**Kick-off memo: screw feeding machine with handheld driver**

Our customers assemble small appliances by hand. Their operators pick up every screw, which is slow, and they drop many. They want a handheld automatic screw feeding machine: a bench cabinet takes loose screws, puts them in order, and delivers them one at a time to the tip of an electric screwdriver in the operator's hand. We plan 1,200 machines a year.

**The work**
- Screws: steel pan head M3 x 10, head 5.6 mm across and 2.4 mm high, cross recess no. 1. About 10,000 a shift, indoors and dry.
- Some sit at the bottom of wells 8 mm wide and 50 mm deep.
- Tightening torque can be set from 0.25 to 0.6 N m, and the driver stops by itself when it is reached.
- The bit idles at 900 rpm or more.
- The next screw is ready within 1.5 s of the last.
- One fill of loose screws, from above, lasts for at least 600.

**The operator**
- The driver weighs at most 1.2 kg in the hand and works up to 1.5 m from the cabinet.
- Driving a screw takes a push of no more than 40 N.

**The bench**
- Closed, and before hoses and leads are plugged in, the cabinet fits in 220 mm wide, 360 mm deep and 360 mm high, over everything that sticks out.
- One person carries the complete machine in one hand; it weighs at most 12.5 kg.
- Supplies: 220 V, 50/60 Hz through a standard IEC C13 lead, and shop air at 4 to 6 bar through 8 mm tube.
- All mains parts sit in an earthed enclosure that opens only with a tool.

Processes and suppliers are open.

---

**Getting a screw to the hand**

The screw sets the small sizes. Its shank needs a slot of 3.3 mm, its head a bore of about 6 mm, and the room above a sliding head must be less than a head's height, or heads climb over each other.

I first consider a magazine on the driver. Six hundred screws of 0.75 g are 0.45 kg, over a third of the 1.2 kg allowed in the hand, and a small magazine means constant refilling. So the stock stays on the bench, and air, which is there anyway, blows each screw down a hose. The hose is 8 x 6.5 mm and about 2.1 m long, which leaves slack for work at 1.5 m.

For sorting, a vibratory bowl is the usual answer, but it shakes its whole load. Those 0.45 kg come and go, and the resonance moves with them. I choose a still hopper with a plate that rises through the heap and tips screws onto a slotted rail. Only the rail and its counter-mass shake, and their masses hardly change. The trough's low edge is about 54 mm above the deck and the rail's top 103.5 mm, so a crank of 28 mm radius gives the plate 56 mm of stroke, with a margin at both ends. The worm gearmotor's 0.5 N m makes 0.5 / 0.028 = 18 N at the plate.

The rail stands on two spring steel leaves, 0.7 x 20 mm with 25 mm free, leaning 15 degrees. Their stiffness is 2 x 12EI/L³ = 180 N/mm. Between a rail of 0.38 kg and a counter-mass of 1 kg, that resonates at about 128 Hz. I drive it at 120 Hz with a small electromagnet, so 0.12 mm of swing needs little current. A counterweight behind the hopper puts the counter-mass's centre on the line of throw, so the throw is alike all along the rail. A brush and a gate turn back screws that don't hang by their heads.

**One screw, and no air into the queue**

At the rail's end a slide takes the first screw 15 mm sideways to a drop hole. A plain gate would release one screw too, but it would leave the blast a way back into the queue. The slide's underside shuts the hole when it returns. Its finger pushes the head's rim, so the shank hangs plumb until it falls. A 12 mm cylinder gives 113 mm² x 0.4 MPa = 45 N at 4 bar. That pinches, and beside the slide's body an opening of 13.5 x 16.5 mm would let a finger in. A stainless guard on two screws covers this opening and the track. With the hood shut, no gap over 8 mm leads straight to the slide.

Rails, slide and track are stainless 420, hardened where heads rub, because 10,000 screws a shift run over them dry. The slide's channel is hard-anodised aluminium.

**A nose that gets out of the way**

The hose must enter ahead of the bit, yet the bit must reach 50 mm beyond the jaws. So the nose, with jaws and inlet, travels along the bit. The jaws reach 26 mm ahead of the point where the inlet meets the bit's bore, and the inlet's opening ends 9.6 mm behind it. The stroke must be at least 50 + 26 + 9.6 = 86 mm. A standard 75 mm cylinder would leave the bit across the inlet; the 100 mm one lets the bit stand 62 mm out and still clears the opening by 2 mm.

A return spring would be weakest with the nose out, just when it must hold hose and nose forward. A 10 mm pen cylinder pushes alike all the way. The magnetised bit carries the screw down the well.

The two jaws are one casting, used twice. The head stops on flat 30 degree ramps, and the blast leaves through a 1.5 mm gap behind them.

Forcing both jaws open takes about 2 x 9 N x 0.6 mm = 11 mJ. A screw that arrives at 6 m/s would bring 14 mJ and could shoot out of the nose. So the blast's throttle is set for 4 m/s, which is only 6 mJ but takes 0.2 s longer. Throttle and regulator are sealed with varnish once they are set, the regulator at 4 bar.

**Torque that the motor can't overrun**

Limiting the motor's current would be simpler, but a spinning rotor still delivers its energy into the screw. I let the ring gear of the planetary stage slip instead. Three balls hold it in cone seats under a spring that the torque cap sets from 13 to 74 N. Its free length is held to 0.2 mm, or 2.4 N. When the balls lift, a switch stops the motor.

With 12, 21 and 54 teeth the reduction is 1 + 54/12 = 5.5, so 900 rpm at the bit takes 4,950 at the motor. A 4,500 rpm motor would idle the bit at 818 rpm; a ratio of 5 would then reach 900 with nothing to spare, and cost a tenth of the torque. I take a motor of at least 5,200 rpm, which idles the bit at 945 rpm, and set its current limit to 4 A, which gives an estimated 0.84 N m.

**Making 1,200 a year**

The cabinet is laser-cut and folded DC01, 2 mm for base and deck and 1.5 mm for panels. It needs no dies of its own and, once its sheets are bonded, it is the earthed enclosure itself; a moulded cabinet would need large tools and a metal lining. Clinch nuts give the thin sheet real threads. Hopper sheets are stainless 304, located by tabs and welded.

The driver's two housing halves and its lever are moulded in ABS, because the grip carries ribs, bosses and switch seats that would take long to mill. This asks for draft, even walls, and openings that stand on the parting. Jaws and jaw seat are investment cast, then drilled and hardened. Nose holder, clamp and escapement blocks are milled 6061, which in the first two saves weight in the hand. Gears are 42CrMo4, with bronze planets.

I buy motors, cylinders, valves, regulator, 24 V supply, switches, sensors, hinges, latch, bit and bearings.

**Building it up**

The base takes feet, supply and drip shield. Hopper, lift and vibrator are built on the deck, which then goes onto the base and the rear panel. The front panel comes with escapement and valves already on it, and the rail is aligned to the track with a gauge before its screws are tightened. Then the slide's guard goes on. The left panel brings the control board, wiring is finished before the right panel closes, and the hood follows. The driver is built in its lower housing half, closed, and then fitted with clamp, cylinder and nose.

**Check against the memo**

- Screw: to be tested at the 30 degree bend where the inlet joins the nose, and for its speed at the jaws. Elsewhere it fits: play is 0.3 mm at the shank and 0.5 mm at the head in the drop hole, 0.4 mm in the nose's inlet, with 0.8 to 1 mm above the heads.
- Wells: met, 62 mm of reach against 50 mm, with a 4 mm bit, PH1 to suit the recess, and a 5.6 mm head in 8 mm of width.
- Torque: the low end is missed by estimate, the rest is to be tested. Without friction the top setting is 74 N x tan 31° x 11 mm x 66/54 = 0.6 N m; a spring that ends at 43 N would reach only 0.35 N m. I estimate 0.3 to 1.2 N m with greased friction, so the setting depends on the grease. The low end misses 0.25 N m because the balls climb about 0.5 mm before they slip, which adds 12 N/mm x 0.5 mm = 6 N to the spring's 13 N. The automatic stop is built in, but in the cap's last turns the clutch may hold more than the motor's 0.84 N m, and then it doesn't act.
- Bit speed: not shown yet. 5,200 / 5.5 = 945 rpm against 900 leaves 5% for drag and for the motor's tolerance. The idle speed must be measured, and a faster motor chosen if it falls short.
- Next screw in 1.5 s: about 1.3 s by calculation, if nose travel (0.33 s), slide, drop and a 0.7 s blast follow one another; to be tested.
- Fill: the trough holds about 215 cm³ below the rail. At 0.3 cm³ per loose screw that is about 720; to be tested.
- Push: to be tested at 4 bar, where the nose cylinder takes 31 N and the jaws about 3 N, which leaves 6 N for friction, for the air forced back through the rear throttle and for the bit on the screw. If that proves too little, an 8 mm cylinder must replace this one: 50 mm² x 0.4 MPa = 20 N. At 6 bar the cylinder alone would take 47 N, which misses, so the regulator is sealed at 4 bar.
- Driver mass: about 1.0 kg estimated, to be weighed.
- Reach: met, with 2.1 m of hose for 1.5 m.
- Bench room: met, 195 x 326 x 322 mm over latch, regulator gauge, escapement and upright handle, within 220 x 360 x 360 mm.
- Mass: met, 11 kg against 12.5 kg. Carrying in one hand: missed, because the driver has no place on the cabinet and needs the other hand. The handle is rated at 300 N for a load of 110 N. The single latch takes up to about 80 N of its 200 N; as it sits on the left only, I want a carrying test.
- Supplies: the connections are met, with a C14 inlet and an 8 mm push-in port. The low end of the air isn't: from 4 bar in the shop the regulator can't hold 4 bar behind it. It must be set lower, and blast and timing set anew with 4 bar at the inlet.
- Mains enclosure: met. The lower box is earthed and screwed shut, but the hood above it opens without a tool, and two grommets with 19 mm bores lead down through the deck. Through the left one a finger reaches the mains switch's tags, about 50 mm away. So their receptacles are fully insulated, and the leads' sleeve is drawn over them. The supply's terminals lie beyond a finger's 80 mm, under their own cover.
- 10,000 screws a shift: wear to be tested.
- Volume: the processes suit 1,200 a year, but are not costed.

Two weak spots remain. There is no interlock, so the lift still moves under an open lid, and with the hood open a finger can reach the slide from behind its guard; a label warns of it. And rail, track and jaws fit this one screw; another size needs new ones.

Still to be done, and not yet in the model that follows; all three hold up its release:

1. Let the lid press a switch on the hopper, which cuts lift and brush when lid or hood opens. It must also vent the slide's cylinder through an added valve, because the slide's own valve keeps it under air. The switch's mount has to bridge the 13 mm between the hopper's rim and the lid, and the control board needs a tenth socket for switch and valve.
2. Make the clutch spring 0.5 mm shorter, so that it starts at 7 N and the clutch slips at 7 + 6 = 13 N, or about 0.2 N m; at the top 68 + 6 = 74 N remain. Then find the torque cap's upper stop in the torque test, so that the clutch always slips before the motor stalls.
3. Add a holder for driver and lines that comes off on the bench, and test carrying with it. The driver is about 460 mm long, and only 25 mm of bench width is left.

design.py (build123d, millimetres) builds the pieces and their assembly, and ends with product, the parts list, where each made piece names the folder of its shop programs. Its other words: bodies: what moves as one, the first standing still; joins: how the copies of a body hold; joints: a tree, each at 0 in the pose drawn; stops: copies that meet at the end of a range; loops: pins that close a linkage; couples: gears, screws, belts and cables; followers: pushed along until they touch; springs: their two ends; order: each copy with the way it comes from, and how far; show: about six seconds of the product at work; along: threaded on before the wire is fixed; beside: lies by the product; planet: wheels on a carrier; yearly: how many are made in a year; spec: the ratings, loads, sizes and flows of such a product; drives: what moves each axis; tools: tool points with their payload; harnesses: wires and cables with their ends, holds and runs, cut to length. Part 1 of 8:

FILE: design.py
"""Handheld blow-feed screwdriving machine: a bench feeder, and an electric driver with an air-extended nose."""

import functools
import math

from build123d import *


# ---------------------------------------------------------------- the screw that it is tooled for: pan head M3 x 10
TRACK_GAP = 3.3  # passes the shank
FEED_BORE = 6.1  # passes the head
HEAD_ROOM = 3.2  # above the rail
HOSE_D, HOSE_BORE = 8, 6.5  # feed hose
HOSE_SOCKET, HOSE_SEAT, SPIGOT_D = 8.1, 4, 9.5  # the sockets that centre its ends: bore, depth and outside
COUPLING_CUP, COUPLING_NECK, COUPLING_BORE, COUPLING_SCREW = (15, 10), (11, 12), SPIGOT_D + 0.1, 6.5  # bonded to the hose: diameter and length
CLEAR = {1.6: 1.8, 2: 2.4, 2.5: 2.9, 3: 3.4, 4: 4.5}  # clearance holes
PITCH, TAP_RUN_OUT = {1.6: 0.35, 2: 0.4, 2.5: 0.45, 3: 0.5, 4: 0.7, 5: 0.8}, 2  # ISO metric coarse; pitches of core hole under a blind thread
SET_PLAY = 1  # each way, in the slots by which a piece is set
CLINCH, CLINCH_BODY, CLINCH_SHANK = {2.5: 4.2, 3: 4.2, 4: 5.4}, {2.5: (6.3, 1.5), 3: (6.3, 1.5), 4: (7.9, 2)}, 0.9  # self-clinching nuts: hole, body, shank
SUNK_D = {2.5: 5.6, 3: 6.72, 4: 8.96}  # countersinks for ISO 10642
QUENCH_CORNER = 0.6  # inside corners of hardened pieces

# ---------------------------------------------------------------- cabinet: x from the middle, y from the front face, z from the deck's top
FOOT_H, BOX_H, HOOD_H = 12, 97, 181
DECK_Z = FOOT_H + BOX_H
BOX_W, HOOD_W, DEPTH = 180, 182, 234
SHEET, TRAY = 1.5, 2  # panels; base, deck, hood top and brackets
EDGE_BREAK = 0.3  # brushed onto the cut edges of the four side sheets
BOX_IN, HOOD_IN = BOX_W / 2 - SHEET, HOOD_W / 2 - SHEET
FRONT_TOP, FRONT_RETURN = 104, 13
BASE_RIM, DECK_RIM = 14, 12
HINGE_RIM, REAR_SCREW_X = 16, (-22, 22)  # the deck's rear flange, which carries the hinges
RIM_X, RIM_Y = 83, (16, 226)  # how far the trays' flanges run
BASE_SCREW_Z, DECK_SCREW_Z = -89, -7
BASE_SCREW_X, DECK_SCREW_X, SIDE_SCREW_Y = (-61, 61), (-72.5, 2, 76.5), (50, 197)
RETURN_SCREWS = [(6.5, -70.5), (6.5, -22.5)]
FEET = [(x, y) for x in (-62, 62) for y in (17, DEPTH - 13)]
LAMP_AT, BUTTONS_AT = (25, -20), [(25, -45), (25, -70)]
ROCKER_AT, SOCKET_AT, AIR_PORTS_AT = (-55, -36), (63, -45.5), [(-56.5, -60.5), (-33.5, -60.5)]
SOCKET_D, SOCKET_PINS = 16, 7.6  # GX16 socket: thread M16 x 1, circle of its pins
PANEL_EARTH_AT, SPARE_STUD_AT, MANIFOLD_SCREWS = (-78, 95), (-63, 95), [(70, 19.5), (70, 69.5)]
HOSE_HOLE_AT = (-46, 72)
WARNING_LABEL, WARNING_AT = (60, 30), (-55, 34.5)
LEGEND_LABEL, LEGEND_AT = (30, 65), (1.5, -46)
RATING_LABEL, RATING_AT = (78, 53), (173, -48)
SERIAL_LABEL, SERIAL_AT = (35, 7), (91, -82.5)
LABEL_T = 0.2
BEZEL, BEZEL_AT = (89, 56, 3), (81.5, -47)
BEZEL_SCREWS = [(BEZEL_AT[0] + y, BEZEL_AT[1] + z) for y in (-38.5, 38.5) for z in (-22, 22)]
SCREEN, SCREEN_AT = (42, 38), (73, -45)
BOARD, BOARD_CORNER, BOARD_AT, STANDOFF_H = (98, 66, 1.6), 2, (76, -47), 10
BOARD_HOLES = [(y - BOARD_AT[0], z - BOARD_AT[1]) for y, z in BEZEL_SCREWS]
HEADER_PITCH, HEADER_PINS = 2.54, (8, 7)  # the display's rows differ, so that it goes into the board one way only
HEADER_ROWS = [(x, (pins - HEADER_PINS[0]) * HEADER_PITCH / 2) for x, pins in zip((-SCREEN[0] / 2, SCREEN[0] / 2), HEADER_PINS)]  # from the screen's middle
DISPLAY_HEADERS = [(SCREEN_AT[0] - BOARD_AT[0] + x, SCREEN_AT[1] - BOARD_AT[1] + y) for x, y in HEADER_ROWS]
BOARD_PLUGS = {  # from J1 on: JST series, place from the board's middle, nets from pin 1 on; only the two sensors share a plug and its pin-out
    "supply": ("VH", (32, -27), "VIN GND"),
    "driver": ("XH", (5, -27), "MOTOR_A MOTOR_B START STOP REVERSE GND -"),
    "panel": ("XH", (-17, -27), "+24V LAMP BIT FEED GND"),
    "pocket": ("XH", (-22, 27), "+24V POCKET GND"),
    "queue": ("XH", (-10, 27), "+24V QUEUE GND"),
    "magnet": ("XH", (2, 27), "SHAKE_B SHAKE_A"),
    "brush": ("PH", (12, 27), "+12V BRUSH"),
    "valves": ("XH", (27, 27), "+24V BLAST +24V NOSE +24V SLIDE"),
    "lift": ("PH", (42, 10), "LIFT_B LIFT_A -"),
}
SUPPLY_AT = (35, 148)
SHIELD_T, SHIELD_X, SHIELD_Y, SHIELD_H, SHIELD_SLOPE = 1, (-31, -15, 10), (82, 212), 32, 25  # drip shield: x of its foot's edge, its wall and its roof's edge
SHIELD_SCREWS = [(SHIELD_X[0] + 7, y) for y in (SHIELD_Y[0] + 10, SHIELD_Y[1] - 10)]
INLET_AT, REAR_HOSE_AT, BASE_EARTH_AT, REAR_EARTH_AT = (58, -40), (13, -50), (72, 50), (80, -66)
EARTH_WASHER, BOND_WASHER = (4.3, 8, 0.5), (3.2, 6, 0.4)  # DIN 6797 A, with their teeth in the sheet
EARTH_NUT_H, EARTH_RINGS, RING_T = 3.2, (3, 1, 2), 0.8  # ring terminals on the studs of base, front and rear, one wire in each
REGULATOR_AT, REGULATOR_PITCH, REGULATOR_OUT = (-45, -50), 40, 26
DECK_GROMMETS, DECK_HOSE_AT, HOSE_GROMMET = [(52, 72), (-52, 60)], (56, 97), (10, 6)  # the small grommets grip the supply hose: hole and bore
TIE_MOUNT = (12.5, 3.2)  # its base, and the height of its bridge
VENTS = [(96 + 12 * k, -56) for k in range(9)]
HOOD_FRONT, HOOD_BEND, HOOD_RIM, LIP_Z = -1, 4.5, 10, 161
WINDOW_T, WINDOW_Z = 3, (FRONT_TOP + 0.5, 174)
WINDOW_BACK = HOOD_FRONT + WINDOW_T
WINDOW_SCREW_X, WINDOW_SCREW_Z = 82.5, (138.5, 167)
NOTCH_W, NOTCH_TOP = 18, 126.5
TOP_SCREWS, CLEAT_SCREW, BEAM_SCREW = [(50, 174), (220, 174)], (8, 134), (97, 161)
BACK_SCREWS = [(x, z) for x in (-84, 84) for z in (27, 150)]
BEAM_Y, TOP_FLANGE_Y, TOP_FLANGE_LOW = (72, 104), (14, DEPTH - 9), BEAM_SCREW[1] - 6
HOOD_RIMS = (16, 180), (16, 124)  # left, and right, where it ends before the stay
BACK_FLANGE_W, BACK_FLANGE_Z, BEND_RELIEF = 18, (0, 160), 3  # a relief's depth, in thicknesses from the flange's outer face
FILL_OPENING, FILL_Y = (140, 78), 147
OIL_COVER_AT, OIL_COVER_D, OIL_COVER_T, OIL_COVER_PIVOT = (199, 29.5), 22, 1, (7, 2)
LID_W, LID_T, LID_Y, STRIP_W = 178, 4, (91, 197), 12
LID_AXIS_Y, LID_HINGE_X, LID_OPEN = LID_Y[1] + 0.5, (-72.5, 72.5), 170
LID_INSERT = 3.5  # knurled brass inserts M2.5, set hot
LID_HINGE = (30, 22, 0.9, 3.7, 6.6, 10, 2.8)  # length, open width, leaf, knuckle, holes from the pin and from the middle, hole
HOOD_HINGE, HOOD_HINGE_X, HOOD_OPEN = (40, 40, 1.5, 8, 11.3, 12, 3.3), (-66, 66), 90  # friction hinges: together 3.2 N m against the hood's 2.8
STAY_PIVOT, STAY_PIN, STAY_W = (156, 14), (121, 42), 14  # y and z on the deck's bracket and on the hood
STAY_BUSH, STAY_HEAD, STAY_SPACER, STAY_PLAY = (6, TRAY + 0.3), (10, 3), (4.3, 15, 4), 0.2  # journal and hexagon: size and length
STAY_X, HOOD_AXIS_Y = HOOD_IN - STAY_SPACER[2] - STAY_BUSH[1], DEPTH + HOOD_HINGE[3] / 2
STAY_FOOT, STAY_SCREWS = (18, 30), [(STAY_X - 11, STAY_PIVOT[0] + y) for y in (-9, 9)]
HANDLE_Y, HANDLE_SPAN, HANDLE_D, HANDLE_H, HANDLE_PIVOT = 83, 90, 5, 32, 6.5
KNOB_Y, LID_KNOB = 98, (8, 1.5, 5, 11)  # its diameter, and the heights of foot, head and top
KNOB_STUD, KNOB_NUT_ROOM = 7.5, 9
LATCH_AT, LATCH_REACH, LATCH_OPEN, BAIL_OPEN = (24.5, -3.5), 13.2, 130, 150

# ---------------------------------------------------------------- escapement: from the waiting screw's axis, on the track plate's top
RAIL_TOP = 103.5  # above the deck
POCKET_Y, TRACK_DROP = -16, 0.2  # the track lies a little under the rail
TRACK_Z = RAIL_TOP - TRACK_DROP
ESC_BACK = -POCKET_Y
SLIDE_STROKE = 15
CHEEK_T, CHEEK_X, CHEEK_FRONT, CHEEK_LOW = 8, (-18, 40.5), -17, -39.5
CHEEK_SCREW_Z, TRACK_SCREW_Y = (-15.5, -33), (-13, 7.5)
TRACK_T, TRACK_FRONT, FUNNEL_D = 4, -20, 7
TRACK_CORNER, TRACK_FLARE = 1.1, (0.5, 1)  # the lead-in from the rail: a side, and long
FINGER_X, FINGER_W, FINGER_TOP, FINGER_PLAY = -8, 1.8, 2.5, 0.25  # the slide's finger, which stands up through the track
SLIDE_X, SLIDE_Y, SLIDE_LOW, SLIDE_PLAY = (-16.9, 19), (-8.2, 3.2), -17.2, 0.05
SLIDE_TOP = -TRACK_T - 2 * SLIDE_PLAY
NECK_D, NECK_L, BUTTON_D, BUTTON_L, BUTTON_STUD, BUTTON_RELIEF, BUTTON_FLATS = 4, 2.7, 6.5, 2.5, 6.5, 1.5, 6  # the rod button, which floats in the slide's T-slot
ROD_HOLE, SIGHT_D, TAIL_ROOM = 7, 3.5, 3.5
SLIDE_STOP = (-4.5, -14)  # a screw, set so that the notch stops over the drop hole
BODY_X, BODY_FRONT, BODY_LOW, BODY_SCREW_X = (-13.5, 23), -14, -20.5, (-9.5, 14)
FACE_X, FACE_T, FACE_Z = (-9.5, 15.5), 8, (-38, -7)
FACE_SCREWS = [(-3, -12.5), (11, -12.5)]
BLOW_SCREWS = [(x, z) for x in (-0.5, 7.5) for z in (-23, -35)]
BLOW_X, BLOW_BACK, BLOW_LOW, BLAST_Z = (-4, 30), 12, -40.5, -29
COVER_X, COVER_SCREW_X = (16, 30), 24.5
SPIGOT_L, SPIGOT_SEAT, SPIGOT_SHANK = 13, (8, 6), 8.03  # the seat's bore and depth
BLAST_D, RODDING_ANGLE = 2.5, 15
RAIL_WAY_LOW, SHOW_X, SHOW_LOW = -15, (-8, 16), -8.5
SENSOR_Z, SENSOR_L = -7.6, 13
SENSOR_NOSE_D, POCKET_NOSE, QUEUE_NOSE = 3, 16, 8  # the pocket sensor sees a shank at 17, or else the black cheek at 36
KEEPER_AT, KEEPER_T, KEEPER_SPACER = (15.5, -8), 1.5, (3.2, 6, HEAD_ROOM)
SLIDE_GUARD_X, SLIDE_GUARD_Y, SLIDE_GUARD_H = (-11.5, 34), (TRACK_FRONT - 0.5, ESC_BACK - 2.5), 12.5  # its room inside, which clears the hold-down
SLIDE_GUARD_APRON, SLIDE_GUARD_FOOT, SLIDE_GUARD_RELIEF = (17, -21), 12, 2.5  # the apron's left edge and low end
SLIDE_GUARD_SCREWS = [(x, sum(TRACK_SCREW_Y) / 2) for x in CHEEK_X]
PUSHER_AXIS = (sum(SLIDE_Y) / 2, -13.5)
PUSHER_W, PUSHER_L, PUSHER_HOLES, PUSHER_PORTS, PUSHER_OUT = 25, 32, 16, (7, 25.5), 5  # compact cylinder 12 x 15
PUSHER_X = CHEEK_X[0] - CHEEK_T / 2
T_SLOT_NECK, T_SLOT_HEAD, T_SLOT_FLOAT = NECK_D + 0.4, BUTTON_D + 1, 0.1  # its widths, and the button's play each way along the rod
T_SLOT_LIP = PUSHER_X + PUSHER_OUT + NECK_L - T_SLOT_FLOAT
T_SLOT_FLOOR = T_SLOT_LIP + BUTTON_L + 2 * T_SLOT_FLOAT
PUSHER_SCREWS = [(PUSHER_AXIS[0] + k * PUSHER_HOLES / 2, PUSHER_AXIS[1] - PUSHER_HOLES / 2) for k in (-1, 1)]
THROTTLE_H, THROTTLE_AXIS, THROTTLE_REACH = 25, 14.5, 16
THROTTLE_AIM = (math.cos(math.radians(220)), math.sin(math.radians(220)), 0)
GUARD_PATH = [(46, 0, SENSOR_Z), (55.5, 0.5, -18), (59.5, 2, -37), (55, 6, -50), (49, ESC_BACK + 3, -51)]

# ---------------------------------------------------------------- hopper and lift: from the rail's middle plane, the hopper's middle and the deck
HOPPER_Y, HOPPER_L, HOPPER_X, HOPPER_H = 146, 100, 78, 168
WALL_IN, WALL_OUT = HOPPER_L / 2, HOPPER_L / 2 + SHEET
HOPPER_FEET, HOPPER_FOOT_W = [(-HOPPER_X, -30), (24, 38)], 14
TAB_W, TAB_PLAY, LINK_GUARD_Z = 10, 0.1, (1, 80)  # tabs locate each sheet in the end walls for welding
HOPPER_SCREWS = [(x, k * (WALL_OUT + 8.5)) for x in (-68, 31) for k in (-1, 1)]
RAIL_T, RAIL_LOW, RAIL_ROOM = 3, 73, 5.2
RAIL_SIDE = TRACK_GAP / 2 + RAIL_T
FLOOR_SLOPE, CHUTE_SLOPE, FLOOR_LOW, SKIRT_LOW = 25, 30, 53.5, 41
LIFT_T, LIFT_PLAY, LIFT_H, LIFT_BEVEL, TONGUE_H, TONGUE_OUT = 6, 0.5, 97, 30, 40, 4.5
LIFT_BACK = -RAIL_ROOM - SHEET - LIFT_PLAY
LIFT_FACE = LIFT_BACK - LIFT_T
CRANK_R, CRANK_T, LINK_L, LINK_T, CRANK_Z = 28, 8, 60, 5.8, -54
LIFT_LOW = RAIL_TOP + 1 - 2 * CRANK_R - LIFT_H
WRIST_Z, WRIST_L, CRANK_PIN_L, PIN_D = CRANK_Z - CRANK_R + LINK_L, 16, 6, 5
CRANK_FACE = LIFT_FACE - WRIST_L
LIFT_MOTOR_X = CRANK_FACE - 14.2
LIFT_MOTOR_SCREWS = [(y, CRANK_Z + z) for y in (-8, 25) for z in (-9, 9)]
HANGER_SCREWS = [(LIFT_MOTOR_X - 12, y) for y in (-8, 25)]
GUIDE_X, GUIDE_T, GUIDE_Z = LIFT_FACE + LIFT_T / 2, 10, (-50, 49)
GUIDE_SHIM = (3.2, 6, 0.5)  # picked from 0.1 to 1 to suit the welded hopper, for 0.1 to 0.2 of end play
GUIDE_Y, GUIDE_W, GUIDE_DEPTH = WALL_OUT + GUIDE_SHIM[2], 26, TONGUE_OUT - GUIDE_SHIM[2] + 0.1
LIFT_LAND, LIFT_HOLE_D, LIFT_HOLES = 0.4, 6.6, [(y, z) for y in (-32, 32) for z in (10, 34)]
LINK_BORE, LINK_SPACER_BORE, BRISTLE_W, BRISTLE_ROOT = PIN_D + 0.05, PIN_D + 0.1, 2, 3
GUIDE_SCREWS = [(GUIDE_X + x, z) for x in (-8.5, 8.5) for z in (8, 34)]
BRUSH_Z, BRUSH_R, BRUSH_L, BRUSH_HUB = RAIL_TOP + 25, 22.3, 16, 12
BRUSH_WASHER = (1.7, 4, 0.3)  # keeps the motor's screws short of its gears
GATE_SCREWS = [(-11, RAIL_TOP + 11), (11, RAIL_TOP + 11)]
QUEUE_AT, QUEUE_SCREWS = (-20, -WALL_OUT - 14, RAIL_TOP + 1.5), [(-29, RAIL_TOP + 1.5), (-37, RAIL_TOP + 1.5)]

# ---------------------------------------------------------------- rail and vibrator: from the rail's middle plane, the vibrator's middle and the deck
VIBRATOR_Y = 46
LEAF_LEAN, LEAF_T, LEAF_W, LEAF_Y, SHAKE = 15, 0.7, 20, (-33, 17), 0.3
SHAKE_HZ, SHAKE_AT_WORK = 120, 0.12  # the leaves give 180 N/mm between a rail of 0.38 kg and a counter-mass of 1 kg: resonance at 128 Hz
SOLE_T, SOLE_EDGE, BUFFER_D, BUFFER_H, BUFFER_STUD = 4, 7, 10, 10, 10
MASS_LOW = SOLE_T + BUFFER_H
SPINE_X, SPINE_Y, SPINE_Z, SPINE_ROOM = (11, 23), (-30, 168), (MASS_LOW, MASS_LOW + 30), 2  # it passes through the hopper's end walls
SPINE_SCREWS = [(-12, 21), (-12, 33), (7, 26)]
# The counterweight puts the counter-mass's centre on the line of throw through the rail's centre: the unit doesn't pitch, and the throw is alike all along the rail.
WEIGHT_T, WEIGHT_FOOT, WEIGHT_NECK, WEIGHT_HEAD_X, WEIGHT_HEAD_Z = 12, (100, 12), (1, 26), -52, (84, 136)
WEIGHT_SCREWS = [(sum(SPINE_X) / 2, SPINE_Z[0] + z) for z in (7, 23)]
FRONT_BUFFERS, REAR_BUFFERS = ([(k * x, y) for k in (-1, 1)] for x, y in ((sum(SPINE_X) / 2, -22), (44, SPINE_Y[1] + WEIGHT_T / 2)))
FRONT_SOLE_SCREWS, REAR_SOLE_SCREWS = ([(k * x, y) for k in (-1, 1)] for x, y in ((30, -2), (60, REAR_BUFFERS[0][1])))
SET_HOLE = 5.5  # for M4: vibrator and hopper are set to the escapement with a gauge in the slot, then screwed tight from above
MASS_X, MASS_TOP, CARRIER_LOW, ARMATURE_KEY, CAP_SINK = (-24, SPINE_X[0]), 40, 62, 1, (6, 3.2)
LEAF_L = (RAIL_LOW - 1 - MASS_LOW) / math.cos(math.radians(LEAF_LEAN))
LEAF_HOLES, LEAF_PITCH, LEAF_CLAMP_T = (20, LEAF_L - 5), 10, 3
CORE_Y, CORE_Z, CORE_W, CORE_LEG, CORE_WINDOW, CORE_YOKE, AIR_GAP = -6.2, 51, 30, 10, 15, 7, 0.5
ARMATURE_T, COIL_WINDINGS, COIL_WIRE, COIL_AMPS = 6, 620, 0.25, 0.22  # rms; pulses of 0.6 A pull with 17 N, of which 4 N swing at their frequency
ARMATURE_Y, MAGNET_SCREW_X = CORE_Y - AIR_GAP - ARMATURE_T / 2, (-6, 6)
CORE_SCREW_Y = CORE_Y + CORE_WINDOW + CORE_YOKE / 2
RAIL_Y = (POCKET_Y + SLIDE_Y[1] + 0.5 - VIBRATOR_Y, HOPPER_Y + WALL_IN - 0.8 - VIBRATOR_Y)
RAIL_NOSE_H, SPACER_H = 13, 9
RAIL_SCREW_Y, SPACER_SCREW_Y, RAIL_SCREW_Z = (-2, 24), (128, 140), RAIL_LOW + 4.5
HOLD_Y, HOLD_H, HOLD_T = (POCKET_Y - 2 - VIBRATOR_Y, 45), 7, 3
POST_Y, POST_T, POST_SCREW_Y, POST_SCREW_Z = (-8, 22), 5, (0, 14), 92
VALVE_Z, VALVE_X, VALVE_PORT_X = (31.5, 44.5, 57.5), 66.5, (-6, 6)  # in the cabinet: blast, nose, escapement
MANIFOLD_T, VALVE_H = 16, 16
BLAST_AIM = 40  # the blast's throttle, set so that the screw reaches the jaws at 4 m/s, then sealed with varnish

# ---------------------------------------------------------------- driver: x rearward along the bit from the clamp, y toward the nose cylinder
CLAMP_D, CLAMP_X, COLLAR_D = 45, (-8, 13), 37
TOOL_AT, TOOL_AIM, TOOL_TILT, TOOL_ROLL, GRIP_ROLL = (173, -1, 22.65), 48.8, 1, 5, 35
GRIP_WALL, DRAFT, END_DRAFT, PAST_GRIP = 2, 1, 4, 26
SHUT_OFF = 4  # the lean of a window's ends, where the mould's cavity shuts on its core
TAIL_BORE, RIB_T, RIB_ROOT, RIB_DRAFT, CORED_WALL = 12, 1.1, 0.5, 0.6, 1.4
MOTOR_RIBS, MOTOR_RIB_W, MOTOR_RIB_LOW, CRADLE_T = (49, 91), 16, 11, 1.3
SPRING_CUP = (4, 1, 80)  # inside radius, thickness, degrees
BOSS_D, BOSS_PILOT, BOSS_SPIGOT, WELL_D, WELL_FLOOR, WELL_BOSS = 5, 2.4, 1.2, 6.6, 1.8, 8.8  # the screws lie in wells of the lower half
GRIP_ROWS = [(CLAMP_X[1] + RIB_ROOT, 19.5), (38, 19.5), (68, 18.2), (95, 18.8), (120, 21.5), (148, 24), (168, 22.5), (182, 17.5), (190, 9)]  # x, radius
TAIL_X, TAIL_ANGLE, TAIL_L, GLAND_L, RELIEF_L, CABLE_D = 172, 15, 38, 8, 28, 6
GLAND_GROOVE, GLAND_FLANGE = (TAIL_L - 6, TAIL_L - 4), 14.8
GLAND_KEY, GLAND_CLAWS, GLAND_GRIP = (5, 16.6), (1, 6), CABLE_D - 0.3  # its lugs' width and span; where its claws bite the jacket, and their bore
GRIP_SCREWS = [(x, y, z) for x, z in ((108, 7.5), (172, 9)) for y in (-7, 7)]  # where the upper half's bosses stand on the wells
LEVER_PIVOT, LEVER_W, LEVER_SWING, LEVER_SPRING_X, START_AT = (142, -20), 12, 3, 116, (129.5, -11.05)
LEVER_SPRING_Y, LEVER_WALL, LEVER_EYE, LEVER_PIN = (-21, -12), 1.8, 2.1, (2, 18)
TAPPET = (-11, 3)  # from the lever's pivot: the tip of the screw that sets where the start switch trips
LUG_X, LUGS, LUG_PLAY = -23, (8, 16.4), 0.02  # from the lever's pivot; their length, and the width over both
LEVER_RIM = [(8, 3), (-14, 3), (-28, 4.6), (-30, -2.4), (-54, -1.25)]  # its open side, from the pivot
GRIP_GROOVES, GROOVE_R, GROOVE_DEPTH, GROOVE_OFFSET = [46 + 6 * k for k in range(9)], 2, 0.4, 0.7
GRIP_VENT, HANGER_AT = (120, -14.5), (175, -5)
REVERSE_AT, REVERSE_L, REVERSE_TRAVEL = (158, 19), 11.6, 2.5
LOCK_X, LOCK_HOLE, LOCK_TIP = 4, 5.2, 14  # the clamp's set screws, which reach into the gear case
MODULE, SUN_Z, PLANET_Z, RING_Z, SHIFT, BACKLASH = 0.5, 12, 21, 54, 0.25, 0.04
ORBIT, REDUCTION = MODULE * (SUN_Z + PLANET_Z) / 2, 1 + RING_Z / SUN_Z
CASE_D, CASE_BORE, CASE_NOSE_D, CASE_X, CASE_SHOULDER, CASE_FLOOR = 33, 31, 20, (-38, 34), -4, 16
CASE_GUIDE_D, CASE_RELIEF, CASE_NECK_D, CASE_THROAT = 21, 2, 17, 14
SWITCH_SEAT, WIRE_STEP, WIRE_FLAT = (10, -8.6), (15, -10.5), 0.5 - CASE_D / 2  # milled into the gear case: end and floor
EAR_NOTCH, CAM_D, DRIVE_HEX, PLANET_PIN_D, PRESS, LEAD_IN = 6, 28, 6, 3, 0.02, 0.3
RING_X, RING_D, CAM_T, PLANET_X, PLANET_W = (16.5, 30.4), CASE_BORE - 0.08, 2.5, 23.6, 6.6  # the ring gear thrusts on the motor plate
PLATE_SCREW_X, PLATE_SCREW_HOLE = 32.2, 2.1  # set screws in the motor plate, which stand in holes of the gear case
CARRIER_X, SUN_X, SUN_W = (19.5, 23.5), 23.8, 7
BEARING_BORE, BEARING_D, BEARING_W, BEARING_TIGHT = 8, 16, 5, 0.005  # bearing 688 on a k5 seat
MOTOR_X, MOTOR_D, MOTOR_L, MOTOR_PITCH, MOTOR_SHAFT = 35, 28, 62, 17, 3
SHAFT_FLAT, SUN_PLAY = 1, 0.015  # the flat from the axis, and the pinion's play a side, for retaining compound
CLUTCH_R, CLUTCH_BALL, CLUTCH_SEAT, CLUTCH_RAMP, CLUTCH_PIN_L, PRESSURE_T = 11, 4, 3.8, 31, 18, 4
CLUTCH_BORE, PLANET_BORE, MOTOR_BOSS_BORE, MOTOR_SINK = CLUTCH_BALL + 0.05, PLANET_PIN_D + 0.05, 10.05, 6
CLUTCH_LIFT = CLUTCH_SEAT / 2 * math.tan(math.radians(CLUTCH_RAMP)) - CLUTCH_BALL / 2 * (1 / math.cos(math.radians(CLUTCH_RAMP)) - 1)
BALL_X = RING_X[0] + CLUTCH_LIFT - CLUTCH_BALL / 2
PRESSURE_X = BALL_X - CLUTCH_BALL / 2 - CLUTCH_PIN_L - PRESSURE_T
STOP_PRESSED = 0.52  # of the stop switch's 0.7: the pressure ring holds it down until the clutch lifts; it is set in the play of its screws
CAP_X, CAP_D, CASE_MOUTH = (-40, -8), (32, 35.5), (-42, 16.3)  # the gear case ends round the chuck sleeve: its face and bore
CAP_SEAT, CAP_TRAVEL, CAP_BORE, CAP_RECESS = -30, 2.5, 29, 22.5
CAP_RING_WIRE, CAP_GROOVE = 2, (CAP_X[0], CAP_X[0] + 2.2)  # snap ring DIN 7993 A 20
CAP_FLOOR, CAP_STOP = CAP_GROOVE[0] + CAP_RING_WIRE + CAP_TRAVEL, CAP_SEAT + CAP_TRAVEL  # meets the ring when slack; the shoulder that the seat meets when tight
CAP_LOCK_X = (CAP_FLOOR + CAP_SEAT) / 2  # a set screw that keeps the torque setting
SPINDLE_FRONT, CHUCK_D, BIT_END, CHUCK_BALL_X, CHUCK_BALL = -59, 10.5, -41, -50.5, 2.5
SLEEVE_X, SLEEVE_D, SLEEVE_LAND = (-54, -41.5), 15.5, (-52, -48.5)
BIT_L, BIT_D, BIT_HEX = 180, 4, 6.35  # shank ISO 1173 E 6.3
SOCKET_HEX, BALL_HOLE, BALL_HOLE_FLOOR, RING_GROOVE = 6.45, 2.6, 3.4, 0.9  # socket ISO 1173 F 6.3
SOCKET_END, SOCKET_RECESS, JOURNAL_D, JOURNAL_RELIEF = SPINDLE_FRONT + 10.2, 7.6, BEARING_BORE + BEARING_TIGHT, 1
SPINDLE_WAIST, REAR_JOURNAL_D = BEARING_BORE - 0.4, BEARING_BORE - 0.02  # both pass the front bearing freely
FRONT_JOURNAL, REAR_JOURNAL = (CASE_X[0] + JOURNAL_RELIEF, CASE_X[0] + BEARING_W + 0.5), (CASE_FLOOR - BEARING_W - 0.5, CASE_FLOOR)
RAM_Y, RAM_D, RAM_X, RAM_PORTS, NOSE_STROKE = 26, 11, (-104, 56), (-94, 42), 100  # pen cylinder 10 x 100
RAM_HEAD, RAM_CAP_D, PISTON_X = 12, 15, (28, 34)
CLAMP_BORE = COLLAR_D + 0.1
SADDLE_W, SADDLE_T, RAM_SEAT, SADDLE_SCREWS = 24, 8.5, RAM_D + 0.1, [(sum(CLAMP_X) / 2, z) for z in (-8.2, 8.2)]  # it seats on the clamp, and only guides the barrel
SADDLE_EDGE, SADDLE_TAIL_W, PORT_ROOM, RAM_SCREW_X = 3, 15, 9.5, 51.5  # its tail is screwed to the cylinder's solid cap, and takes the thrust

# ---------------------------------------------------------------- nose: from the point where the inlet meets the bit's bore
NOSE_X, INLET_ANGLE = -133, 30
INLET_WAY = Vector(math.cos(math.radians(INLET_ANGLE)), -math.sin(math.radians(INLET_ANGLE)), 0)
SEAT_W, SEAT_FRONT, MOUTH_END, BRANCH_L, INLET_END, WING = 10, -8, 2, 23.5, 53, (27, 38)
HOLDER_X, ARM_X, SEAT_NUT_L = (26, 44), (16, 24), 13
JAW_TIP, JAW_W, JAW_PIVOT, JAW_SPRING_X, JAW_SPRING_Z, JAW_TAIL_TOP, EAR_W = -26, 12.5, (10, 10), 19.5, (3.5, 9.5), 11.5, 5
PIVOT_BORE, PIVOT_PLAY, PIVOT_THREAD, PIVOT_THREAD_L, PIVOT_HEAD = 3, 0.03, 2, 2.5, (5, 2.1)  # shoulder screws, each with a nut on its shoulder
BIT_BORE, SHANK_BORE, INLET_BORE, INLET_SEAT, WING_BORE, ROD_EYE = BIT_D + 0.1, BIT_D + 0.4, 6, (8, 5), SPIGOT_D + 0.1, 4.2
HOLDER_W, HOLDER_H, HOLDER_EDGE, ARM_T, WING_T, WING_W, MILLED_CORNER, CAST_CORNER = 17, 20, 2, 12, 15, 14, 2.6, 0.5
SEAT_SHANK, SEAT_THREAD, SEAT_RELIEF, SEAT_NUT_D, SEAT_NUT_RIM = 9, 8, 2, 21, 8  # M8 x 1
JAW_VENT, JAW_MOUTH = 1.5, 7.3  # the blast leaves between seat and jaws; their lead-in
JAW_UNDERSIDE = [(JAW_TIP, 0), (SEAT_FRONT - JAW_VENT, 0), (SEAT_FRONT - JAW_VENT, SEAT_W / 2, QUENCH_CORNER), (3, SEAT_W / 2),
                 (5, SEAT_W / 2 + 1.3, 2 * QUENCH_CORNER), (JAW_PIVOT[0] + 13, SEAT_W / 2 + 1.3)]
JAW_RAMP, JAW_LAND = 30, 1.7  # the flat ramp that the head stops on, and the land ahead of it
JAW_AJAR, JAW_WIDE = 1.95, 5.8  # degrees from shut: on the bit, and with the tail on the seat

# ---------------------------------------------------------------- coil springs: wire, outside, active coils, free length
CLUTCH_SPRING = (2.5, 27, 2.2, 24.9)  # 13 to 74 N over the torque cap's five turns: the greased clutch slips at 0.3 to 1.2 N m
CHUCK_SPRING = (0.8, 12.6, 2.5, 12.5)  # 4 N
LEVER_SPRING = (0.45, 4, 8, 14)  # 5.7 N: over 3 N at the lever's tip
JAW_SPRING = (0.5, 3.2, 6, 7.4)  # 7.5 N with the jaws shut

# ---------------------------------------------------------------- the driver's lines, coiled on the bench as delivered
COIL_ROWS = [(192, 228, 116, 0), (187, 228, 84, 0), (198, 228, 88, 19), (214, 227, 92, 35), (227, 220, 95, 52), (222, 221, 96, 54)]  # each turn: centre x and y, radius, height
COIL_START, COIL_TURNS, HOSE_TURNS, HOSE_INSET, BUNDLE_D = 250, (-0.5, 3.67), (-0.16, 3.4), 11, 11.6
COUPLING_INSET, COUPLING_AT = 15, (185, 178)  # where the feed hose's ends lie
STRAP_TURNS, STRAP_W, STRAP_T, STRAP_PLAY = (0.02, 0.31, 0.54), (4, 10, 4), 0.4, 0.8
PLUG_AT, PLUG_AIM = (235, 205, 9.5), 190

# ---------------------------------------------------------------- bought: lift motor
WORM_GEAR_MOTOR_BOX_L = 46  # gearbox length
WORM_GEAR_MOTOR_BOX_W = 32  # gearbox width
WORM_GEAR_MOTOR_BOX_H = 25  # gearbox height
WORM_GEAR_MOTOR_END = 14.5  # from the shaft to the gearbox's far end
WORM_GEAR_MOTOR_MOTOR = 24.4  # motor diameter
WORM_GEAR_MOTOR_MOTOR_L = 31  # motor length
WORM_GEAR_MOTOR_SHAFT = 6  # output shaft's diameter
WORM_GEAR_MOTOR_OUT = 14  # shaft beyond the mounting face
WORM_GEAR_MOTOR_FLAT = 5.5  # shaft across its flat
WORM_GEAR_MOTOR_FLAT_L = 11  # length of the flat
WORM_GEAR_MOTOR_BACK = 0  # shaft beyond the other side (0 = one shaft end)
WORM_GEAR_MOTOR_BOSS = 10  # diameter of the bush round the shaft
WORM_GEAR_MOTOR_BOSS_H = 0.8  # height of that bush
WORM_GEAR_MOTOR_HX = 33  # fixing holes, along the gearbox
WORM_GEAR_MOTOR_HY = 18  # fixing holes, across
WORM_GEAR_MOTOR_SCREW = 3  # fixing thread, metric coarse
WORM_GEAR_MOTOR_DEEP = 5  # depth of the thread

# ---------------------------------------------------------------- bought: brush motor
GEAR_MOTOR_MICRO_W = 12  # width
GEAR_MOTOR_MICRO_H = 10  # thickness over the flats
GEAR_MOTOR_MICRO_GEARS = 9  # gearbox length
GEAR_MOTOR_MICRO_CAN = 15  # motor length behind the gearbox
GEAR_MOTOR_MICRO_BACK = 27  # length behind the front, terminals or encoder included
GEAR_MOTOR_MICRO_SHAFT = 3  # shaft diameter
GEAR_MOTOR_MICRO_FLAT = 2.5  # shaft over its flat
GEAR_MOTOR_MICRO_SHAFT_L = 10  # shaft length from the front
GEAR_MOTOR_MICRO_BOSS = 4  # boss round the shaft, diameter
GEAR_MOTOR_MICRO_BOSS_H = 0.8  # boss height
GEAR_MOTOR_MICRO_APART = 9  # the two M1.6 threads, centre to centre
GEAR_MOTOR_MICRO_ENCODER = 0  # width of the encoder's board, 0 without

# ---------------------------------------------------------------- bought: mains inlet
IEC_INLET_W = 31  # overall width
IEC_INLET_H = 36  # overall height
IEC_INLET_CORE = 31  # width of the flange without its screw lugs
IEC_INLET_T = 3  # flange thickness
IEC_INLET_CUT_W = 27.5  # cut-out width
IEC_INLET_CUT_H = 32  # cut-out height
IEC_INLET_CUT_R = 2  # largest corner radius of the cut-out
IEC_INLET_SCREWS = []  # screws from the middle, along x; none if it snaps in
IEC_INLET_SCREW = 3.4  # screw hole, countersunk for M3
IEC_INLET_CLIPS = [-1, 1]  # sides with a snap, -1 and 1; none if it is screwed
IEC_INLET_PANEL = 1.5  # panel thickness (snap-in: exact, screwed: the most)
IEC_INLET_INLET_Y = 5  # middle of the inlet above the middle of the cut-out
IEC_INLET_FUSE_Y = [-10.2]  # middle of the fuse drawer; none without a fuse
IEC_INLET_BEHIND = 24  # depth of the body behind the panel's outside
IEC_INLET_TAB = 6.3  # tab width, 0.8 thick
IEC_INLET_TAB_L = 8  # tab length

# ---------------------------------------------------------------- bought: push button
PANEL_PUSH_BUTTON_BARREL = 12  # barrel thread, major diameter
PANEL_PUSH_BUTTON_HEAD = 14  # head diameter
PANEL_PUSH_BUTTON_HEAD_H = 1.5  # head height
PANEL_PUSH_BUTTON_BUTTON = 9  # button diameter
PANEL_PUSH_BUTTON_RAISE = 0.3  # how far the button stands above the head
PANEL_PUSH_BUTTON_TRAVEL = 1.5  # button travel
PANEL_PUSH_BUTTON_THREAD_L = 12  # threaded length behind the panel's front
PANEL_PUSH_BUTTON_DEPTH = 18  # depth behind the panel's front, without the tabs
PANEL_PUSH_BUTTON_TABS = [[-2.5, 0], [2.5, 0]]  # tabs' places, x and y
PANEL_PUSH_BUTTON_TAB_L = 5  # tab length
PANEL_PUSH_BUTTON_NUT = 14  # nut across flats
PANEL_PUSH_BUTTON_PANEL = 2  # panel thickness for which the nut is drawn
PANEL_PUSH_BUTTON_RING = []  # diameter of the light ring, on lit sizes

# ---------------------------------------------------------------- bought: lamp
PILOT_LAMP_D = 12  # barrel's thread
PILOT_LAMP_HEAD = 14  # bezel diameter
PILOT_LAMP_HEADH = 2  # bezel height
PILOT_LAMP_LENS = 8  # lens diameter
PILOT_LAMP_DOME = 1.5  # lens stands above the bezel by
PILOT_LAMP_BARREL = 24  # barrel length behind the bezel
PILOT_LAMP_AF = 15  # nut across flats
PILOT_LAMP_NUT = 2.5  # nut thickness
PILOT_LAMP_PANEL = 2  # panel thickness that the nut is drawn for

# ---------------------------------------------------------------- bought: foot
RUBBER_FOOT_D = 20  # diameter at the product
RUBBER_FOOT_D2 = 17  # diameter at the floor
RUBBER_FOOT_H = 12  # height
RUBBER_FOOT_HOLE = 4.3  # hole for the screw
RUBBER_FOOT_SINK = 9  # recess for the screw's head
RUBBER_FOOT_SEAT = 3.4  # from the product to the face under the screw's head
RUBBER_FOOT_WASHER = 10.6  # washer's outside diameter

# ---------------------------------------------------------------- bought: push-in fitting
PUSH_IN_FITTING_TUBE = 4  # tube outside diameter
PUSH_IN_FITTING_D = 5  # thread diameter, major
PUSH_IN_FITTING_PITCH = 0.8  # thread pitch
PUSH_IN_FITTING_LT = 4  # thread length
PUSH_IN_FITTING_HEX = 8  # width across flats
PUSH_IN_FITTING_HEX_H = 4  # height of the hexagon
PUSH_IN_FITTING_BODY = 7.8  # body diameter
PUSH_IN_FITTING_H = 14.5  # height of the body over the seat
PUSH_IN_FITTING_COLLAR = 2.2  # height of the release collar over the body
PUSH_IN_FITTING_INSERT = 15  # depth that the tube goes in, from the collar's top
PUSH_IN_FITTING_ORIFICE = 2.5  # narrowest bore

# ---------------------------------------------------------------- bought: microswitch
SUB_MICROSWITCH_L = 12.8  # case length
SUB_MICROSWITCH_H = 6.5  # case height
SUB_MICROSWITCH_T = 5.8  # case thickness
SUB_MICROSWITCH_BELOW = 1.5  # mounting holes above the case's foot
SUB_MICROSWITCH_PITCH = 6.5  # between the mounting holes
SUB_MICROSWITCH_HOLE = 2  # mounting hole
SUB_MICROSWITCH_PX = -1.5  # plunger from the middle, along x
SUB_MICROSWITCH_PD = 1.6  # plunger diameter
SUB_MICROSWITCH_TX = [-5.08, 0, 5.08]  # terminals along x
SUB_MICROSWITCH_TERM_W = 1.2  # terminal width
SUB_MICROSWITCH_TERM_L = 3.5  # terminal length
SUB_MICROSWITCH_TERM_T = 0.5  # terminal thickness
SUB_MICROSWITCH_EYE = 0  # hole in the terminal, 0 for none
SUB_MICROSWITCH_FREE = 5.9  # actuator's top at rest, above the holes

# ---------------------------------------------------------------- bought: rocker switch
ROCKER_SWITCH_L = 21  # rim length, in front of the panel
ROCKER_SWITCH_W = 15  # rim width
ROCKER_SWITCH_RIM = 2  # rim thickness
ROCKER_SWITCH_CUT_L = 19.2  # cut-out length
ROCKER_SWITCH_CUT_W = 13  # cut-out width
ROCKER_SWITCH_PANEL_MIN = 0.8  # thinnest panel
ROCKER_SWITCH_PANEL_MAX = 2.5  # thickest panel
ROCKER_SWITCH_DEPTH = 12.5  # body depth behind the panel's front, without the tabs
ROCKER_SWITCH_TILT = 10  # tilt of the rocker to either side
ROCKER_SWITCH_TAB_W = 4.8  # width of the push-on tabs
ROCKER_SWITCH_TAB_L = 7.5  # length of the tabs
ROCKER_SWITCH_TABS = [[0, 0], [7, 0]]  # tabs' places, x and y

# ---------------------------------------------------------------- bought: power supply
POWER_SUPPLY_ENCLOSED_L = 129  # length
POWER_SUPPLY_ENCLOSED_W = 97  # width
POWER_SUPPLY_ENCLOSED_H = 30  # height
POWER_SUPPLY_ENCLOSED_HOLES = [[-52.5, -38.5], [-52.5, 38.5], [52.5, -38.5], [52.5, 38.5]]  # threaded holes in the base, x and y
POWER_SUPPLY_ENCLOSED_THREAD = 3  # their thread
POWER_SUPPLY_ENCLOSED_SCREW_IN = 2  # how deep a screw may enter the base
POWER_SUPPLY_ENCLOSED_ENDS = 7  # screw terminals
POWER_SUPPLY_ENCLOSED_PITCH = 9.5  # terminals, centre to centre
POWER_SUPPLY_ENCLOSED_STEP = 17  # length of the terminals' end
POWER_SUPPLY_ENCLOSED_VENTS = [12, 10]  # ventilation holes along and across
POWER_SUPPLY_ENCLOSED_VENT_X = -8.5  # middle of the ventilation holes
POWER_SUPPLY_ENCLOSED_FAN = []  # fan diameter; none if it cools by itself

# ---------------------------------------------------------------- bought: toggle latch
TOGGLE_LATCH_L = 40  # length shut, from the lever's tail to the bail's end
TOGGLE_LATCH_W = 15  # width over the bail
TOGGLE_LATCH_T = 0.8  # sheet thickness
TOGGLE_LATCH_XB = 15  # bail's outer end, from the lever's pivot
TOGGLE_LATCH_BAIL_T = 1.8  # bail's section, across; the wire's diameter
TOGGLE_LATCH_BAIL_H = 1.8  # bail's section, upright; the same as BAIL_T for a wire
TOGGLE_LATCH_ZP = 5  # lever's pivot above the base's back
TOGGLE_LATCH_ZB = 3.6  # middle of the bail above the base's back
TOGGLE_LATCH_RP = 3.8  # lever's height above its pivot
TOGGLE_LATCH_E = 4  # bail's pivot behind the lever's pivot
TOGGLE_LATCH_PIN = 2  # rivet diameter
TOGGLE_LATCH_BL = 21  # base's tail, from the lever's pivot
TOGGLE_LATCH_HX = [-6.5, -17]  # screw holes, from the lever's pivot
TOGGLE_LATCH_HOLE = 2.7  # screw hole
TOGGLE_LATCH_LOCK = 0  # padlock hole in the base's tongue; 0 for none

# ---------------------------------------------------------------- bought: catch plate
TOGGLE_CATCH_PLATE_W = 15  # width
TOGGLE_CATCH_PLATE_T = 0.8  # sheet thickness
TOGGLE_CATCH_PLATE_LONG = 22  # length over all
TOGGLE_CATCH_PLATE_HOOK = 7.5  # hook's width; goes inside the bail
TOGGLE_CATCH_PLATE_ZB = 3.6  # middle of the bail above the back
TOGGLE_CATCH_PLATE_BAR = 1.8  # wire that the hook takes
TOGGLE_CATCH_PLATE_HX = 6  # screw holes behind the bearing line
TOGGLE_CATCH_PLATE_PITCH = 8.5  # between the two screw holes
TOGGLE_CATCH_PLATE_HOLE = 2.7  # screw hole

# ---------------------------------------------------------------- bought: driver plug
CIRCULAR_GX_PLUG_RING = 6  # contacts on the circle
CIRCULAR_GX_PLUG_MID = 1  # contacts in the middle, 0 or 1
CIRCULAR_GX_PLUG_PC = 7.6  # contacts' circle
CIRCULAR_GX_PLUG_PIND = 1  # pin diameter of the socket
CIRCULAR_GX_PLUG_THREAD = 16  # ring thread, pitch 1 mm
CIRCULAR_GX_PLUG_RINGD = 19  # ring diameter
CIRCULAR_GX_PLUG_RINGZ = 3.5  # from the front end to the ring
CIRCULAR_GX_PLUG_STOP = 10.5  # from the front end to the socket's end, plugged in
CIRCULAR_GX_PLUG_SLEEVE = 12.9  # diameter that enters the socket
CIRCULAR_GX_PLUG_BODY = 17  # body diameter
CIRCULAR_GX_PLUG_L = 39  # length without cable
CIRCULAR_GX_PLUG_CABLE = 7  # thickest cable

# ---------------------------------------------------------------- bought: shoulder screw
SHOULDER_SCREW_D = 5  # shoulder diameter, h8
SHOULDER_SCREW_M = 4  # thread, major diameter
SHOULDER_SCREW_PITCH = 0.7  # thread pitch
SHOULDER_SCREW_B = 8  # thread length below the shoulder, neck included
SHOULDER_SCREW_NECK = 3  # neck diameter between thread and shoulder
SHOULDER_SCREW_NECKW = 2  # neck length, without thread
SHOULDER_SCREW_RELIEF = 1  # grinding relief under the head, where the shoulder doesn't guide
SHOULDER_SCREW_HEAD = 9  # head diameter
SHOULDER_SCREW_K = 4  # head height
SHOULDER_SCREW_HEX = 2.5  # hexagon socket, across flats
SHOULDER_SCREW_SOCKET = 2  # socket depth


# ================================================================ features and places
O, X, Y, Z = (0, 0, 0), Vector(1, 0, 0), Vector(0, 1, 0), Vector(0, 0, 1)
CUT = Mode.SUBTRACT
UP = (Align.CENTER, Align.CENTER, Align.MIN)
THIRDS = (0, 120, 240)


def facing(at, way, x_dir=None):
    """The place at a point whose z runs along way."""
    return Location(Plane(origin=at, x_dir=x_dir, z_dir=way))


def across(axis, at=0):
    """The sketch plane across an axis: (y, z) for x, (x, z) for y, (x, y) for z."""
    return {"x": Plane.YZ.offset(at), "y": Plane.XZ.offset(-at), "z": Plane.XY.offset(at)}[axis]


def pull(sketch, axis, span, mode=Mode.ADD):
    extrude(sketch.sketch, amount=span[1] - span[0], dir={"x": X, "y": Y, "z": Z}[axis], mode=mode)


def block(xs, ys, zs, mode=Mode.ADD):
    with Locations(tuple(sum(span) / 2 for span in (xs, ys, zs))):
        Box(*(abs(b - a) for a, b in (xs, ys, zs)), mode=mode)


def slab(axis, span, us, vs, corner, mode=Mode.ADD):
    """A rectangle with round corners, along an axis."""
    with BuildSketch(across(axis, span[0])) as outline:
        with Locations((sum(us) / 2, sum(vs) / 2)):
            RectangleRounded(abs(us[1] - us[0]), abs(vs[1] - vs[0]), corner)
    pull(outline, axis, span, mode)


def cornered(corners):
    """Draws an outline of corners (u, v) or (u, v, radius)."""
    Polygon(*[c[:2] for c in corners], align=None)
    for u, v, radius in (c for c in corners if len(c) == 3):
        fillet(vertices().sort_by_distance((u, v, 0))[0], radius)


def prism(axis, span, corners, mode=Mode.ADD):
    """An outline of corners, along an axis."""
    with BuildSketch(across(axis, span[0])) as outline:
        cornered(corners)
    pull(outline, axis, span, mode)

def folded(axis, span, line, t, bend=None):
    """Bent sheet along an axis: line is one of its faces, and the metal lies to its left."""
    bend = bend or t
    points = [Vector(*p) for p in line]
    ways = [(b - a).normalized() for a, b in zip(points, points[1:])]
    lefts = [Vector(-w.Y, w.X) for w in ways]
    near, far = [line[0]], [tuple(points[0] + lefts[0] * t)[:2]]
    for point, a, b in zip(points[1:], lefts, lefts[1:]):
        inward = a.cross(b).Z > 0
        other = point + (a + b) * (t / (1 + a.dot(b)))
        near.append((point.X, point.Y, bend + t * inward))
        far.append((other.X, other.Y, bend + t * (not inward)))
    prism(axis, span, [*near, line[-1], tuple(points[-1] + lefts[-1] * t)[:2], *far[::-1]])


def rods(points, way, d, length, mode=Mode.ADD):
    with Locations(*[facing(p, way) for p in points]):
        Cylinder(d / 2, length, align=UP, mode=mode)


def drill(points, way, d, depth):
    rods(points, way, d, depth, CUT)


def tapped(points, way, d, depth):
    """Blind threads, with the core hole under them."""
    drill(points, way, d, depth)
    blind(points, way, d - PITCH[d], depth + TAP_RUN_OUT * PITCH[d])


def blind(points, way, d, depth):
    """Drilled holes with the drill's point."""
    drill(points, way, d, depth)
    with Locations(*[facing(p, way) * Pos(0, 0, depth) for p in points]):
        Cone(d / 2, 0, rise(d / 2, 31), align=UP, mode=CUT)


def countersink(points, way, d):
    with Locations(*[facing(p, way) for p in points]):
        Cone(d / 2, 0.5, d / 2 - 0.5, align=UP, mode=CUT)


def slots(axis, span, centres, length, width, angle=90):
    with BuildSketch(across(axis, span[0])) as outline:
        with Locations(*centres):
            SlotOverall(length, width, rotation=angle)
    pull(outline, axis, span, CUT)


def hexagon(axis, span, flats, mode=Mode.ADD, corner=0):
    with BuildSketch(across(axis, span[0])) as outline:
        RegularPolygon(flats / 2, 6, major_radius=False)
        if corner:
            fillet(outline.vertices(), corner)
    pull(outline, axis, span, mode)


def turned(axis, outline, mode=Mode.ADD):
    """A solid of revolution about x or z; outline: (along, diameter) from one end to the other."""
    corners = [(outline[0][0], 0), *[(s, d / 2) for s, d in outline], (outline[-1][0], 0)]
    with BuildSketch(Plane.XY if axis == "x" else Plane.XZ) as section:
        Polygon(*[c if axis == "x" else c[::-1] for c in corners], align=None)
    revolve(section.sketch, Axis.X if axis == "x" else Axis.Z, mode=mode)


def about(middle, size):
    return middle - size / 2, middle + size / 2


def polar(x, radius, angle):
    """A point at an angle round the x axis."""
    return x, radius * math.cos(math.radians(angle)), radius * math.sin(math.radians(angle))


def rise(run, angle):
    return run * math.tan(math.radians(angle))


def beyond(line, reach):
    """The corners of all that lies above a line of corners, as far as reach; below it, if reach is negative."""
    line = line if line[0] < line[-1] else line[::-1]
    left, right = line[0][0] - abs(reach), line[-1][0] + abs(reach)
    return [(left, reach), (left, line[0][1]), *line, (right, line[-1][1]), (right, reach)]


def teeth(span, count, shift, inside=False):
    """Involute teeth of 20 degrees along x, the first toward +y; inside: the gaps of a ring gear."""
    pressure, pitch = math.radians(20), MODULE * count / 2
    base = pitch * math.cos(pressure)
    root, tip = (pitch + MODULE * (shift + k) for k in ((-1, 1.25) if inside else (-1.25, 1)))
    thick = math.pi / 2 + 2 * shift * math.tan(pressure) + (BACKLASH if inside else -BACKLASH) / MODULE
    involute = lambda a: math.tan(a) - a
    half = lambda r: thick / count + involute(pressure) - involute(math.acos(min(base / r, 1))) + 0.2 * max(base / r - 1, 0)  # the root flares under the base circle
    start = max(root, base)
    radii = [start + (tip - start) * k / 3 for k in range(4)]
    at = lambda k, r, side: (r * math.cos(a := 2 * math.pi * k / count + side * half(r)), r * math.sin(a))
    with BuildSketch(across("x", span[0])) as outline:
        with BuildLine():
            for k in range(count):
                for side in (-1, 1):
                    Spline(*[at(k, r, side) for r in radii])
                    if root < start:
                        Line(at(k, root, side), at(k, start, side))
                RadiusArc(at(k, tip, -1), at(k, tip, 1), -tip)
                RadiusArc(at(k, root, 1), at(k + 1, root, -1), -root)
        make_face()
    pull(outline, "x", span, CUT if inside else Mode.ADD)


def hinge_holes(hinge, centres):
    """Where a leaf's screws stand along the pin."""
    return [x + k * hinge[5] for x in centres for k in (-1, 1)]
